We need our own single-port SFP cage for the switch line: the sleeve on the host board that a transceiver slides into from the front. It guides the module to the 20-contact connector (separate part, already chosen), latches it, and lets go when the user works the module's bail. Customers swap modules with the rack running and the ports packed side by side, so no tools and no half-latched modules. It also has to close the panel opening electrically, because we run links up to 4 Gb/s and can't have the ports radiating. A module gives off about 1 W, and that heat has to get out.

Everything around it is fixed by INF-8074. The module is 13.55 wide and 8.55 high, and 47.5 ±0.2 mm from its stop shoulder to its rear face. The triangular latch post underneath is 2.65 wide, 2.6 long and 0.65 high, and starts 2.5 behind the shoulder. The panel cut-out is 15.25 x 10.4, starts 0.4 below the board's top face, and its rear face sits 3.5 behind the cage's mouth. Ports are 16.25 apart. The board is 1.5 thick with the standard's 20 plated holes, the outer rows 14.25 apart, and the cage gets soldered there with everything else. A latched module must survive a 90 N pull on its cable. The cage has to push on the latched module with 11.5 to 22 N, so that on release it moves out far enough not to latch again.

Plan on a million a year. I'd like to land at 20 cents apiece, finished and ready for the board line. How you make it and who makes it is up to you.

---

**Half a millimetre for wall and spring**

The module needs a little play, so I make the bore 14.0 x 8.95 mm: 0.45 across and 0.4 in height. The panel cut-out is 15.25 wide, which leaves 0.625 on each side for the wall and whatever touches the panel. With the cage standing 0.25 off the board, the room over the bore is only 0.55.

That rules out a zinc casting or plated moulding. A 0.5 wall would leave 0.05 over the roof for a contact spring. Thin sheet that is both wall and spring fits: at 0.25 thick it leaves 0.3 over the roof, 0.375 at the sides and 0.65 under the floor.

The other loads are a 90 N pull through the latch and an 11.5 to 22 N push on the module.

**One blank or two**

A tray with a snap-on cover is easy to fold. But a cover that laps both walls makes the mouth 14 + 4 x 0.25 + 2 x 0.05 = 15.1 wide, which leaves 0.075 a side for contacts. It also needs a second die and a joining step, and 20 cents doesn't invite either.

I fold everything from one blank. The roof carries both side walls and the rear wall. The floor folds from the left wall, and three flaps on its right edge rise outside the right wall. The first flap starts 10.4 behind the mouth, clear of the panel. Ahead of it, the strip of floor to the right of the latch folds from the right wall instead, as a ledge. This closes the mouth's corner without a lap. A dovetail about 2.2 wide, with 0.02 of room, ties the ledge to the floor behind it.

Welding the seam would add an operation to a million pieces. Instead, tabs lanced from the right wall step out 0.3 into windows in the flaps. If the floor drops 0.05, the windows' top edges land on the tabs. Two ears on the rear wall wrap the side walls and hook over tabs in the same way, so the rear wall cannot swing open.

**The kick-out springs choose the strip**

The module's rear face lies 47.35 behind the mouth when latched. Two arms wait for it at about 46.5, so each is pressed back 0.87.

An arm bent straight from a stiff wall fails. With 3.4 mm of reach it yields after 2 x 930 x 3.4² / (3 x 193,000 x 0.25) = 0.15 mm. So each arm sits on a leaf of the side wall, 3.4 wide and about 5.5 long, cut free by two slots. The push runs along the leaf and loads its whole length with the same moment.

I estimate 17 N for the pair. Leaves 3 wide would give 15 N, but only 11.5 N with the shortest module, and nothing would be left for a set. The extra 0.4 goes on at the top, so the arms come no nearer to the connector. That leaves 0.05 of flat wall between the upper slot and the roof's fold. If the fold doesn't close fully there, its edge stands out less than 0.1, clear of the leaf.

The leaf sees 8.5 x 3.4 / (3.4 x 0.25² / 6) = 820 MPa. Annealed stainless is far too soft for that. I order 304 strip at 3/4 hard, with a yield of at least 930 MPa, which still takes the folds.

Force goes with thickness cubed. Strip of 0.2 would give 17 x 0.8³ = 8.7 N, too little, and 0.3 would give 29 N, too much. Phosphor bronze costs more and, at 110 GPa, gives only 9.7 N. So it is stainless, 0.25 thick.

**A latch that bends but doesn't stretch**

The latch is a tongue in the floor, 5 wide, rooted 9.6 behind the mouth. It rises at 3° to a crest about 0.44 above the floor, then slopes down as a lead-in for the post. A triangular window takes the post. Its straight front edge, 2.35 behind the mouth, does the holding, so the module latches 0.15 before its shoulder stops.

To let the post by, the window edge must drop 0.63 with the module lifted to the roof. Even on a rigid root that is 3 x 193,000 x 0.63 x 0.25 / (2 x 7.25²) = 870 MPa, below yield. Rooted at 8 mm, with the edge at the same height, it would be over 1,400.

In a pull, the two strips beside the window carry the 90 N and the kick-out springs' 17 N. After the corners are rounded they total 1.39 mm, so (90 + 17) / (1.39 x 0.25) = 310 MPa.

**Nine fingers for an off-centre opening**

The gaps differ above, beside and below, so the roof, wall and floor fingers each have their own bends. There are three in the roof, two in each wall and two in the floor, all 1 mm wide. At the panel's rear face each is pressed about 0.2. They are rooted at the mouth with their tips rearward, so the panel rides up them from the front. The wall fingers are 1 mm shorter than the roof's. With that 1 mm more, the free fingers of neighbouring ports would overlap by 0.07 until the panel is on.

The roof has twelve 1.6 mm vents, 24 mm² in all. At 4 GHz the wavelength is 75 mm, so each hole is small against it.

**Twenty tails, two of them with knees**

Fourteen tails hang from the side walls, three from the rear wall and three from the floor. Eleven are long, reaching 3.15 below the board's face, and nine are short, at 1.55. Shoulders 2 wide on the long wall tails set the height.

The floor's fold runs through the first two left tails. Those are cut out of the floor's metal, and a knee brings them back upright in the wall's plane. The floor ends at 30.6 to leave room for the connector, apart from a narrow wing at the right that carries the last flap.

**Making a million**

A progressive die pays at this volume and does all cutting and folding in one pass. It asks for one thickness, slots no narrower than 0.3, and a blank that unfolds without overlap. Inside radii are 0.25 for folds across the grain and 0.5 for bends along it; only the small steps of the catches are tighter. The bore is parallel so that the folding mandrel draws out. The laps leave no room to overbend, so the folds are coined.

The strip arrives nickel plated, which is cheaper than plating finished cages. Cut edges stay bare, so the tails are dipped in tin for soldering. No finished parts are bought in.

**Order of folding**

1. Pierce holes and slots, and trim the outline.
2. Raise the catches; form fingers, latch and floor tails.
3. Bend the knees and kick-out springs.
4. Fold walls and floor round the mandrel; close the flaps over their catches and the ledge round its dovetail.
5. Fold the rear wall and close the ears. Cut from the carrier, tin the tails, gauge and pack.
6. On the board line, solder the connector, then the cage, then fit the panel.

**Check against the brief**

- Module fit: met, with 0.45 and 0.4 of play. The longest module ends at 47.7, and the rear wall's inner face is at 48.55.
- Board holes: met. Twenty tails, outer rows 14.25 apart. The short tails pass a 1.5 board by only 0.05, so their solder needs inspection.
- 90 N pull: to be tested. The strips beside the latch window see 310 MPa against 930, but the solder joints and the window's edge are not worked out.
- Push of 11.5 to 22 N: not met with thin strip, otherwise to be tested. I estimate 17 x 0.67 / 0.87 = 13 N with the shortest module and 21 N with the longest. At the module's stop, and with the longest module even when latched, the leaves reach yield and may take a slight set. The longest module pushed home presses them 1.22, and they yield at 0.87 x 930 / 820 = 0.99. At 1.22 / 0.99 = 1.23 times that bend they carry 1.5 - 0.5 / 1.23² = 1.17 times the yield load, so a set of about 0.06 stays. The shortest module then still gets 13 x 0.61 / 0.67 = 11.8 N. The margin is thin: a set of 0.67 x 1.5 / 13 = 0.08 brings it back to 11.5 N, and hard strip starts to give a little before its rated yield. Strip thickness isn't in that sum: at 0.245 the shortest module gets 11.8 x 0.98³ = 11.1 N, a miss. So before the die is made, the springs need a longer stroke at a lower rate. Both forces must be measured on leaves that have set, and again after the number of swaps you expect, which I still need from you.
- Release by the bail: to be tested. The window's edge must go down 0.63 with the module against the roof. A bail that presses much further relies on the floor behind the tongue's root giving too.
- No relatching: without friction, the springs' stroke carries the post of the shortest module 0.67 past the holding edge, or 0.67 - 0.06 = 0.61 once the leaves have set. To be tested with friction, along with a module let go just short of the latch, which must not stay half latched.
- Ports 16.25 apart: met with the kick-out springs at rest. The free wall fingers reach 8.04 from the middle, so neighbours clear by 16.25 - 2 x 8.04 = 0.17 even before the panel is on. Ears clear each other by 1.15, and a left tail's knee clears the neighbour's flap by about 1. At the module's stop the kick-out leaves bow out about 0.8 each into a 1.75 gap. With the longest modules pushed home in two neighbouring ports, that grows to about 1 each and the leaves can touch. This is still open: the springs must be reshaped so that each leaf bows less than 1.75 / 2 = 0.87 there.
- Shielding at 4 Gb/s: to be tested. The widest gap between contacts is under the latch, 9.1 between the floor fingers.
- Finger life: to be tested. The fingers rely on the 0.8 rim at the mouth twisting with them, and a panel that sits off centre will set the nearer ones. Beyond about 0.2 off, those opposite lose touch, so the panel must be located closer than that.
- 1 W of heat: to be tested.
- 20 cents: not costed. One blank, no welds, pre-plated strip and tin on the tails only all serve it.

One demand goes back to the board designer: the board's front edge must lie at least 6.5 behind the mouth, or be notched right across from one floor finger to the other. The fingers hang below the board's top face, and a full release presses the latch between them below it too.

design.py (build123d, millimetres) builds the pieces and their assembly, and ends with product, the parts list, where each made piece names the folder of its shop programs. Its other words: bodies: what moves as one, the first standing still; order: each copy with the way it comes from, and how far; show: about six seconds of the product at work; stands: false if it is held, hung or bolted down; mounted: what a wall, door or bench holds; part_of: the larger machine; limbs: a latch, tab or flap that bends as part of its piece; yearly: how many are made in a year; spec: the ratings, loads, sizes and flows of such a product.

FILE: design.py
"""Single port SFP cage with solder tails, folded from one blank of 3/4 hard stainless strip."""
from math import radians, sin, sqrt

from build123d import *


# The coil as it is ordered. No step hardens it, and the springs need this temper.
STRIP = {"material": "stainless steel 304", "temper": "3/4 hard, yield 930 MPa at least", "preplated": "nickel, 2 microns"}

# Sleeve. The origin is the middle of the mouth, on the floor's underside; y runs rearward.
T = 0.25
BORE_W, BORE_H, LENGTH = 14, 8.95, 48.8  # takes an SFP module, INF-8074
FOLD_R = 0.25  # inside the long folds, across the strip's grain: one thickness
CROSS_R = 0.5  # inside the bends that lie along the grain: two thicknesses
SLOT = 0.3  # narrowest punch, at fingers, springs and corner reliefs
CORNER_R, PLAY = 0.15, 0.05  # punched corners; room between overlapping walls
WALL_END = 48.4
REAR_W = 13.8
VENT_D, VENT_FIRST, VENT_PITCH, VENT_ROW, VENTS = 1.6, 9.1, 10, 3.8, 4

# A bent strip is a list of (bend angle, inside radius, straight length after the bend).
FOLD, REAR_FOLD = [(90, FOLD_R, 0)], [(90, CROSS_R, 0)]

# Grounding fingers, for the INF-8074 bezel: a cut-out of 15.25 x 10.4, from 0.4 below the board's face, that ends 3.5 behind the mouth.
# It leaves 0.3 over the roof, 0.375 beside the walls and 0.65 under the floor, and presses each finger 0.2 (2 to 4 N).
ROOF_FINGER = [(30, CROSS_R, 0.3), (-23, CROSS_R, 4.5)]
WALL_FINGER = [(34, CROSS_R, 0.3), (-27, CROSS_R, 3.4)]  # short, so that free ones clear the next port's by 0.17
FLOOR_FINGER = [(23, CROSS_R, 1.9), (-23, CROSS_R, 2.95)]  # hangs in front of the board's edge
FINGER_W, FINGER_ROOT, FINGER_SLOT, WALL_FINGER_SLOT = 1, 1.05, (0.8, 6.9), (0.8, 5.9)
ROOF_FINGER_PITCH, WALL_FINGER_PITCH, FLOOR_FINGER_X = 4.75, 4, 5.05

# Latch tongue. Its window takes the SFP module's post, 2.65 x 2.6 x 0.65, which stands 2.5 behind the module's stop.
# The floor behind its root bends with it: the post passes at 2.3 N and 480 MPa, and the full release takes 3.4 N and 730 MPa.
LATCH, LATCH_W, LATCH_SLOT = [(3, CROSS_R, 8.4), (-45, CROSS_R, 0.8)], 5, 0.5
LATCH_ROOT, LATCH_SLOT_END = 9.6, 9.9
WINDOW_W, WINDOW_Y = 3.8, (2.35, 6.15)  # holding edge (INF-8074) and apex

# Kick-out springs: an arm on a leaf of the wall, above the connector. INF-8074 asks 11.5 to 22 N of the pair.
# The module's rear face presses their tips back 0.87 when latched (17 N, 820 MPa) and 1.02 at its stop (20 N, 960 MPa: a slight set).
KICKER_W, KICKER_SLOT_START = 3.4, 41.8
KICKER_Z, KICKER_ROOT = 6.9, 47.35  # the upper slot ends just below the roof's fold
KICKER, KICKER_TIP_R = [(90, CROSS_R, 0.3), (30, CROSS_R, 2.6)], 0.5  # the arm inside the sleeve

# Solder tails, on the hole pattern of the INF-8074 host board, 1.5 thick.
TAIL_W, TAIL_TIP_R, LONG_TAIL, SHORT_TAIL = 0.6, 0.25, 3.15, 1.55  # lengths below the board's face
STANDOFF, SHOULDER_W, RELIEF_W, RELIEF_Z = 0.25, 2, 0.5, 0.7
TAIL_PITCH, LONG_TAILS, RIGHT_TAIL_FIRST, SHORT_TAIL_Y = 10, 4, 16.5, (34.3, 39, 44)
LEFT_TAIL_FIRST = 11.5  # the left wall's tails
KNEE_ANGLE, KNEE_LEG = 45, 0.35  # the floor's fold runs through two left tails; a knee sets them upright
REAR_TAIL_PITCH = 4.8  # three short tails under the rear wall
FLOOR_TAILS = [(1.45, 11.5), (-1.45, 31.5), (3.95, 31.5)]
FLOOR_END, WING_X = 30.6, 5  # the floor stops short of the connector; a wing carries the last flap

# Seam flaps, rear ears and their catches.
FLAPS, FLAP_TOP, FLAP_R = [(10.4, 15.3), (17.7, 25.3), (28, 33.8)], 3, 0.3
SEAM_ROOM = 0.2  # beside the flaps
FLAP_WINDOW_W, FLAP_WINDOW_Z = 2, (1, 2)
EAR_Z, EAR_H, EAR_TIP, EAR_CHAMFER = 2.25, 4, 45.6, 0.8  # the left ear is like the right one
EAR_WINDOW_Y, EAR_WINDOW_H = 47, 1.7
CATCH_L, CATCH_H, SEAM_CATCH_W, EAR_CATCH_W = 0.75, T + PLAY, 1.6, 1.3

# Right of the latch, the floor is a ledge that folds from the right wall and closes the mouth's corner.
DOVETAIL_X, DOVETAIL_W, DOVETAIL_L, DOVETAIL_ANGLE, DOVETAIL_ROOM = 4.9, 2.5, 1, 55, 0.02  # keys it to the floor behind


def k_factor(radius):
    return 0.38 if radius <= T else 0.43 if radius <= 3 * T else 0.5


def allowance(angle, radius):
    return radians(abs(angle)) * (radius + k_factor(radius) * T)


def developed(strip):
    """Length of a bent strip in the flat."""
    return sum(allowance(angle, r) + straight for angle, r, straight in strip)


X, Y, Z = Vector(1, 0, 0), Vector(0, 1, 0), Vector(0, 0, 1)
HALF, HEIGHT = BORE_W / 2, BORE_H + 2 * T
WALL_X, LAP_X, ROOF_Z = HALF + T / 2, HALF + 1.5 * T + PLAY, HEIGHT - T / 2  # middle planes; flaps and ears lap the walls
SIDE, LAP_SIDE = HALF - FOLD_R, HALF + T + PLAY - FOLD_R  # where flat metal ends at a fold
LOW, TOP = T + FOLD_R, HEIGHT - T - FOLD_R
ROOF_END, REAR_TOP, EAR_END = LENGTH - T - CROSS_R, HEIGHT - T - CROSS_R, LENGTH - T - FOLD_R
LEDGE_X, LEDGE_END = LATCH_W / 2 + LATCH_SLOT, LATCH_SLOT_END - DOVETAIL_ROOM
REAR_FOLD_W = 2 * (SIDE - SLOT)
EAR_LOW, EAR_TOP = EAR_Z - EAR_H / 2, EAR_Z + EAR_H / 2
EAR_STRAPS = [(EAR_LOW, EAR_Z - EAR_WINDOW_H / 2), (EAR_Z + EAR_WINDOW_H / 2, EAR_TOP)]
SEAM_CATCH_Z, EAR_CATCH_Y = FLAP_WINDOW_Z[1] - PLAY - CATCH_L, EAR_WINDOW_Y + PLAY + CATCH_L  # roots
CATCH_CUT = CATCH_L + CATCH_H * (sqrt(2) - 1)  # in the flat, before its step of 45 degrees
ROOF_FINGERS = (-ROOF_FINGER_PITCH, 0, ROOF_FINGER_PITCH)
WALL_FINGERS = ((HEIGHT - WALL_FINGER_PITCH) / 2, (HEIGHT + WALL_FINGER_PITCH) / 2)

LONG_Z, SHORT_Z = -STANDOFF - LONG_TAIL, -STANDOFF - SHORT_TAIL
RIGHT_TAILS = [RIGHT_TAIL_FIRST + i * TAIL_PITCH for i in range(LONG_TAILS)]
LEFT_TAILS = [LEFT_TAIL_FIRST + i * TAIL_PITCH for i in range(LONG_TAILS)]
OPENING = SHOULDER_W / 2 + RELIEF_W  # half width of the cut round a long tail
KNEE_TAILS = LEFT_TAILS[:2]
FLOOR_FOLDS = [(0, LEFT_TAILS[0] - OPENING), *[(y + OPENING, y + TAIL_PITCH - OPENING) for y in KNEE_TAILS]]
KNEE = [(KNEE_ANGLE, FOLD_R, KNEE_LEG), (-90, FOLD_R, KNEE_LEG)]
KNEE_ROOT, KNEE_H = LOW + developed(KNEE[:1]), (4 * FOLD_R + 2 * T + 2 * KNEE_LEG) * sin(radians(KNEE_ANGLE))
KNEE_TAIL = [*KNEE, (KNEE_ANGLE, FOLD_R, KNEE_ROOT - KNEE_H - LONG_Z)]
FLOOR_TAIL = [(90, CROSS_R, -LONG_Z - CROSS_R)]
FLOOR_TAIL_ROOTS = [(x, y - CROSS_R - T / 2) for x, y in FLOOR_TAILS]

# Roots of what is bent from a wall: its place on the middle plane, its heading, the side it bends to.
FINGERS = [*[(Plane((x, FINGER_ROOT, ROOF_Z), Y, Z), ROOF_FINGER) for x in ROOF_FINGERS],
           *[(Plane((side * WALL_X, FINGER_ROOT, z), Y, side * X), WALL_FINGER) for side in (1, -1) for z in WALL_FINGERS],
           *[(Plane((side * FLOOR_FINGER_X, FINGER_ROOT, T / 2), Y, -Z), FLOOR_FINGER) for side in (1, -1)]]
KICKER_ROOTS = [Plane((side * WALL_X, KICKER_ROOT, KICKER_Z), Y, -side * X) for side in (1, -1)]
TONGUE_ROOT = Plane((0, LATCH_ROOT, T / 2), -Y, Z)
CATCHES = [*[(Plane((WALL_X, (y0 + y1) / 2, SEAM_CATCH_Z), Z, X), SEAM_CATCH_W) for y0, y1 in FLAPS],
           *[(Plane((side * WALL_X, EAR_CATCH_Y, EAR_Z), -Y, side * X), EAR_CATCH_W) for side in (1, -1)]]


def patch(u0, u1, v0, v1, r=0, mode=Mode.ADD):
    """A rectangle between two places on each axis of the sketch, with corners of radius r."""
    with Locations(((u0 + u1) / 2, (v0 + v1) / 2)):
        if r:
            RectangleRounded(abs(u1 - u0), abs(v1 - v0), r, mode=mode)
        else:
            Rectangle(abs(u1 - u0), abs(v1 - v0), mode=mode)


def slot(start, end, width):
    """Cuts a round-ended slot along an axis of the sketch, from tip to tip."""
    start, end = Vector(start), Vector(end)
    with Locations((start + end) / 2):
        SlotOverall((end - start).length, width, rotation=90 if start.X == end.X else 0, mode=Mode.SUBTRACT)


def tail(place, tip):
    """Adds a solder tail to a wall's lower edge."""
    patch(place - TAIL_W / 2, place + TAIL_W / 2, tip, RELIEF_Z, TAIL_TIP_R)


def finger_slots(places, upright):
    """Cuts the two slots beside each finger."""
    for place in places:
        for edge in (-1, 1):
            across = place + edge * (FINGER_W + SLOT) / 2
            ends = FINGER_SLOT if upright else WALL_FINGER_SLOT
            slot(*[(across, y) if upright else (y, across) for y in ends], SLOT)


def roof_face():
    """The roof, in x and y."""
    with BuildSketch() as roof:
        patch(-SIDE, SIDE, 0, ROOF_END)
        for x in (SLOT / 2 - SIDE, SIDE - SLOT / 2):  # corner reliefs
            slot((x, ROOF_END - SLOT), (x, LENGTH), SLOT)
        for row in (-1, 0, 1):
            with Locations(*[(row * VENT_ROW, VENT_FIRST + (i + abs(row) / 2) * VENT_PITCH) for i in range(VENTS)]):
                Circle(VENT_D / 2, mode=Mode.SUBTRACT)
        finger_slots(ROOF_FINGERS, upright=True)
    return roof.sketch


def wall_face(side):
    """The right (1) or left (-1) wall with its tails, in y and z."""
    with BuildSketch() as wall:
        patch(0, WALL_END, 0, TOP)
        if side > 0:  # the ledge folds from here, and the floor's flaps pass under a notch
            patch(0, LEDGE_END, 0, LOW, mode=Mode.SUBTRACT)
            patch(LEDGE_END, FLAPS[-1][1] + SEAM_ROOM, 0, RELIEF_Z, mode=Mode.SUBTRACT)
        else:  # the floor folds from here
            patch(0, FLOOR_FOLDS[-1][1], 0, LOW, mode=Mode.SUBTRACT)
            for y in KNEE_TAILS:
                for edge in (-1, 1):
                    patch(y + edge * SHOULDER_W / 2, y + edge * OPENING, 0, KNEE_ROOT + SLOT, CORNER_R, Mode.SUBTRACT)
                patch(y - OPENING, y + OPENING, 0, KNEE_ROOT, mode=Mode.SUBTRACT)
        for y in RIGHT_TAILS if side > 0 else LEFT_TAILS[2:]:
            patch(y - OPENING, y + OPENING, 0, RELIEF_Z, mode=Mode.SUBTRACT)
            patch(y - SHOULDER_W / 2, y + SHOULDER_W / 2, -STANDOFF, RELIEF_Z)
            tail(y, LONG_Z)
        for y in SHORT_TAIL_Y:
            tail(y, SHORT_Z)
        fillet([v for v in wall.vertices() if v.X > 0 and round(v.Y, 3) in (-STANDOFF, 0, RELIEF_Z)], CORNER_R)
        finger_slots(WALL_FINGERS, upright=False)
        patch(KICKER_ROOT, WALL_END, KICKER_Z - KICKER_W / 2, KICKER_Z + KICKER_W / 2, mode=Mode.SUBTRACT)
        for edge in (-1, 1):
            z = KICKER_Z + edge * (KICKER_W + SLOT) / 2
            slot((KICKER_SLOT_START, z), (LENGTH, z), SLOT)
    return wall.sketch


def dovetail():
    """The floor's key into the ledge, on a strip of the floor's edge, in x and y."""
    with BuildSketch() as key:
        patch(LEDGE_X, SIDE, LATCH_SLOT_END, LATCH_SLOT_END + SLOT)
        with Locations((DOVETAIL_X, LATCH_SLOT_END)):
            Trapezoid(DOVETAIL_W, DOVETAIL_L, DOVETAIL_ANGLE, align=(Align.CENTER, Align.MAX))
        fillet(key.vertices().sort_by(Axis.X)[2:-2], CORNER_R)
    return key.sketch


def floor_face():
    """The floor, in x and y."""
    with BuildSketch() as floor:
        patch(-SIDE, SIDE, 0, FLOOR_END)
        patch(WING_X, SIDE, *FLAPS[-1])
        fillet(floor.vertices().group_by(Axis.Y)[-1].sort_by(Axis.X)[0], FLAP_R)
        for y0, y1 in FLAPS:  # each flap's root
            patch(SIDE, LAP_SIDE, y0, y1)
        half, shoulder = TAIL_W / 2 + RELIEF_W, KNEE_LEG + RELIEF_W - SIDE
        for y in LEFT_TAILS[:3]:  # the left wall's tails are cut out of the floor
            patch(-BORE_W, shoulder, y - OPENING, y + OPENING, FLAP_R, Mode.SUBTRACT)
        for y in KNEE_TAILS:
            patch(-BORE_W, shoulder + developed(KNEE_TAIL[2:]), y - half, y + half, FLAP_R, Mode.SUBTRACT)
        for x, y in FLOOR_TAIL_ROOTS:
            patch(x - half, x + half, y - SLOT, y + developed(FLOOR_TAIL) + RELIEF_W, CORNER_R, Mode.SUBTRACT)
            patch(x - TAIL_W / 2, x + TAIL_W / 2, y - RELIEF_W - SLOT, y)
        patch(-LATCH_W / 2, LATCH_W / 2, 0, LATCH_ROOT, mode=Mode.SUBTRACT)
        x = -(LATCH_W + LATCH_SLOT) / 2
        slot((x, -LATCH_SLOT), (x, LATCH_SLOT_END), LATCH_SLOT)
        patch(LATCH_W / 2, BORE_W, -LATCH_SLOT, LATCH_SLOT_END, LATCH_SLOT / 2, Mode.SUBTRACT)  # room for the ledge
        add(dovetail())
        finger_slots([-FLOOR_FINGER_X], upright=True)
    return floor.sketch


def ledge_face():
    """The floor to the right of the latch, in x and y."""
    with BuildSketch() as ledge:
        patch(LEDGE_X, SIDE, 0, LEDGE_END)
        fillet(ledge.vertices().group_by(Axis.X)[0], CORNER_R)
        add(offset(dovetail(), DOVETAIL_ROOM, mode=Mode.PRIVATE), mode=Mode.SUBTRACT)
        finger_slots([FLOOR_FINGER_X], upright=True)
    return ledge.sketch


def flaps_face():
    """The three seam flaps, in y and z."""
    with BuildSketch() as flaps:
        for y0, y1 in FLAPS:
            patch(y0, y1, LOW, FLAP_TOP)
            patch((y0 + y1 - FLAP_WINDOW_W) / 2, (y0 + y1 + FLAP_WINDOW_W) / 2, *FLAP_WINDOW_Z, CORNER_R, Mode.SUBTRACT)
        fillet(flaps.vertices().group_by(Axis.Y)[-1], FLAP_R)
    return flaps.sketch


def rear_face():
    """The rear wall with its tails, in x and z."""
    with BuildSketch() as rear:
        patch(-REAR_FOLD_W / 2, REAR_FOLD_W / 2, EAR_LOW, REAR_TOP)
        patch(-REAR_W / 2, REAR_W / 2, EAR_LOW, REAR_TOP - SLOT, CORNER_R)
        patch(-LAP_SIDE, LAP_SIDE, EAR_LOW, EAR_TOP)
        for side in (1, -1):  # the ear's window runs through its fold
            patch(side * SIDE, side * BORE_W, EAR_STRAPS[0][1], EAR_STRAPS[1][0], CORNER_R, Mode.SUBTRACT)
        for x in (-REAR_TAIL_PITCH, 0, REAR_TAIL_PITCH):
            tail(x, SHORT_Z)
    return rear.sketch


def ear_face():
    """A rear ear, in y and z."""
    with BuildSketch() as ear:
        patch(EAR_TIP, EAR_END, EAR_LOW, EAR_TOP)
        chamfer(ear.vertices().group_by(Axis.X)[0].sort_by(Axis.Y)[-1], EAR_CHAMFER)
        fillet(ear.vertices().filter_by_position(Axis.X, 0, EAR_WINDOW_Y), CORNER_R)
        patch(EAR_WINDOW_Y, LENGTH, EAR_STRAPS[0][1], EAR_STRAPS[1][0], CORNER_R, Mode.SUBTRACT)
    return ear.sketch


def window_face():
    """The latch window; x runs along the tongue from the end of its root bend."""
    with BuildSketch() as window:
        base, apex = (LATCH_ROOT - allowance(*LATCH[0][:2]) - y for y in WINDOW_Y)
        Polygon((apex, 0), (base, -WINDOW_W / 2), (base, WINDOW_W / 2), align=None)
        fillet(window.vertices(), CORNER_R)
    return window.sketch


def bent(strip, width, tip_r=0):
    """A strip that leaves the origin along x and bends toward +z."""
    with BuildPart() as part:
        with BuildSketch(Plane.XZ):
            with BuildLine():
                at, way = Vector(), X
                for angle, r, straight in strip:
                    arc = JernArc(at, way, r + T / 2, angle)
                    at, way = arc @ 1, arc % 1
                    if straight:
                        at = Line(at, at + way * straight) @ 1
            trace(line_width=T)
        extrude(amount=width / 2, both=True)
        if tip_r:
            tip = part.faces().sort_by_distance((at.X, 0, at.Y))[0]
            fillet(tip.edges().sort_by(SortBy.LENGTH)[:2], tip_r)
    return part.part


def past_bend(root, strip):
    """The middle plane of a strip just past its first bend."""
    angle, r, _ = strip[0]
    return Plane(root.location * Pos(Z=r + T / 2) * Rot(Y=-angle) * Pos(Z=-r - T / 2))


def tongue():
    """The latch, rising from its root to a crest, with a lip that leads the module's post in."""
    with BuildPart() as latch:
        add(bent(LATCH, LATCH_W, CORNER_R))
        with BuildSketch(past_bend(Plane.XY, LATCH)):
            add(window_face())
        extrude(amount=T, both=True, mode=Mode.SUBTRACT)
    return latch.part


def catch(width):
    """A lanced tab that steps out into the plane of its flap or ear."""
    with BuildPart() as tab:
        with BuildSketch(Plane.XZ):
            with BuildLine():
                FilletPolyline((-T, 0), (0, 0), (CATCH_H, CATCH_H), (CATCH_L, CATCH_H), radius=T)
            trace(line_width=T)
        extrude(amount=width / 2, both=True)
    return tab.part


def make_cage():
    from_root = (Align.MIN, Align.CENTER, Align.CENTER)
    with BuildPart() as cage:
        # flat walls
        for face, plane in ((roof_face(), Plane.XY.offset(ROOF_Z)),
                            (floor_face(), Plane.XY.offset(T / 2)), (ledge_face(), Plane.XY.offset(T / 2)),
                            (wall_face(1), Plane.YZ.offset(WALL_X)), (wall_face(-1), Plane.YZ.offset(-WALL_X)),
                            (flaps_face(), Plane.YZ.offset(LAP_X)), (rear_face(), Plane.XZ.offset(T / 2 - LENGTH)),
                            (ear_face(), Plane.YZ.offset(LAP_X)), (ear_face(), Plane.YZ.offset(-LAP_X))):
            with BuildSketch(plane):
                add(face)
            extrude(amount=T / 2, both=True)
        # folds between them
        with Locations(*[Plane((side * SIDE, WALL_END / 2, ROOF_Z), side * X, -Z) for side in (1, -1)]):
            add(bent(FOLD, WALL_END))
        with Locations(Plane((0, ROOF_END, ROOF_Z), Y, -Z)):
            add(bent(REAR_FOLD, REAR_FOLD_W))
        for z0, z1 in EAR_STRAPS:
            with Locations(*[Plane((side * LAP_SIDE, LENGTH - T / 2, (z0 + z1) / 2), side * X, -Y) for side in (1, -1)]):
                add(bent(FOLD, z1 - z0))
        for x, way, spans in ((-SIDE, -X, FLOOR_FOLDS), (SIDE, X, [(0, LEDGE_END)]), (LAP_SIDE, X, FLAPS)):
            for y0, y1 in spans:
                with Locations(Plane((x, (y0 + y1) / 2, T / 2), way, Z)):
                    add(bent(FOLD, y1 - y0))
        # fingers, sheared free at their tips; latch; kick-out springs
        for root, strip in FINGERS:
            with Locations(root):
                Box(developed(strip), FINGER_W + SLOT, T, align=from_root, mode=Mode.SUBTRACT)
                add(bent(strip, FINGER_W))
        with Locations(TONGUE_ROOT):
            add(tongue())
        with Locations(*KICKER_ROOTS):
            add(bent(KICKER, KICKER_W, KICKER_TIP_R))
        # bent tails
        with Locations(*[Plane((x, y, T / 2), Y, -Z) for x, y in FLOOR_TAIL_ROOTS]):
            add(bent(FLOOR_TAIL, TAIL_W, TAIL_TIP_R))
        with Locations(*[Plane((-WALL_X, y, KNEE_ROOT), -Z, -X) for y in KNEE_TAILS]):
            add(bent(KNEE, SHOULDER_W, CORNER_R))
            add(bent(KNEE_TAIL, TAIL_W, TAIL_TIP_R))
        # lanced catches, whose ends stand in the windows of flaps and ears
        for root, width in CATCHES:
            with Locations(root):
                Box(CATCH_CUT, width, T, align=from_root, mode=Mode.SUBTRACT)
                add(catch(width))
    return cage.part


if __name__ == "__main__":
    assembly = Compound(children=[
        Location((0, 0, -LONG_Z)) * make_cage(),  # Cage-1
    ])

# Degrees. The module's release lifts the module to the roof and frees its post at 5; the latch has 0.3 to spare at its end.
LATCH_TRAVEL, LATCH_SEATED = 7.5, 1.5  # latched, it lies on the module's underside

KICKER_TRAVEL, KICKER_SEATED = 19, 16  # module at its stop, and latched
FINGER_TRAVEL = 4.7  # in the bezel
FINGER_NAMES = [f"finger {i + 1}" for i in range(len(FINGERS))]
KICKER_NAMES = ["right kick-out spring", "left kick-out spring"]
HALF_LEAF = (KICKER_ROOT - KICKER_SLOT_START) / 2  # a kick-out leaf bends evenly, so its arm swings about its middle
WINDOW_EDGE = past_bend(TONGUE_ROOT, LATCH).from_local_coords((LATCH_ROOT - WINDOW_Y[0], 0, 0)) - LONG_Z * Z


def limb(name, root, width, length, travel, reach=1.5):
    """A springy strip, within reach of its root's plane, that is pressed back against the way it was bent."""
    half = (width + SLOT) / 2
    corners = root.from_local_coords((0, -half, -T)), root.from_local_coords((length, half, reach))
    return {"name": name, "of": "Cage-1", "box": [list(map(min, *corners)), list(map(max, *corners))],
            "at": root.origin - LONG_Z * Z, "axis": root.y_dir, "range": [0, travel]}

product = {
    "name": "Single port SFP cage",
    "yearly": 1000000,
    "pieces": {"Cage": {"folder": "cage", **STRIP, "finish": "bright nickel"}},  # the tails are tinned over the nickel
    "bodies": {"cage": ["Cage-1"]},
    "limbs": [limb("latch", TONGUE_ROOT, LATCH_W, LATCH_ROOT, LATCH_TRAVEL),
              *[limb(name, root.shift_origin(root.origin - HALF_LEAF * Y), KICKER_W, HALF_LEAF + WALL_END - KICKER_ROOT, KICKER_TRAVEL, developed(KICKER))
                for name, root in zip(KICKER_NAMES, KICKER_ROOTS)],
              *[limb(name, root, FINGER_W, developed(strip) - PLAY, FINGER_TRAVEL) for name, (root, strip) in zip(FINGER_NAMES, FINGERS)]],
    "order": [{"put": ["Cage-1"]}],
    "show": [{"move": dict.fromkeys(FINGER_NAMES, FINGER_TRAVEL), "seconds": 1},  # the bezel goes on
             {"move": {"latch": LATCH_TRAVEL}, "seconds": 1},  # the module's post rides over the lip
             {"move": dict.fromkeys(KICKER_NAMES, KICKER_TRAVEL), "seconds": 0.8},  # pushed home
             {"move": {"latch": LATCH_SEATED, **dict.fromkeys(KICKER_NAMES, KICKER_SEATED)}, "seconds": 0.5},  # latched
             {"move": {"latch": LATCH_TRAVEL}, "seconds": 1},  # released
             {"move": dict.fromkeys(KICKER_NAMES, 0), "seconds": 0.5},  # kicked out
             {"move": dict.fromkeys(["latch", *FINGER_NAMES], 0), "seconds": 1}],
    "stands": False, "part_of": "network switch",
    "mounted": ["Cage-1"],  # by its twenty tails only, soldered into the host board
    # The cage stays on its board and uses no power; it is the module that is swapped.
    "spec": {"mates": [["Cage-1", "SFP cage"]],  # the tails and fingers also mate with the INF-8074 board and bezel
             "size": [LENGTH, None, None], "grams": 4.2,
             "loads": [{"on": "Cage-1", "newtons": 90, "way": [0, -1, 0], "at": WINDOW_EDGE}]},  # a pull on the latched module
}
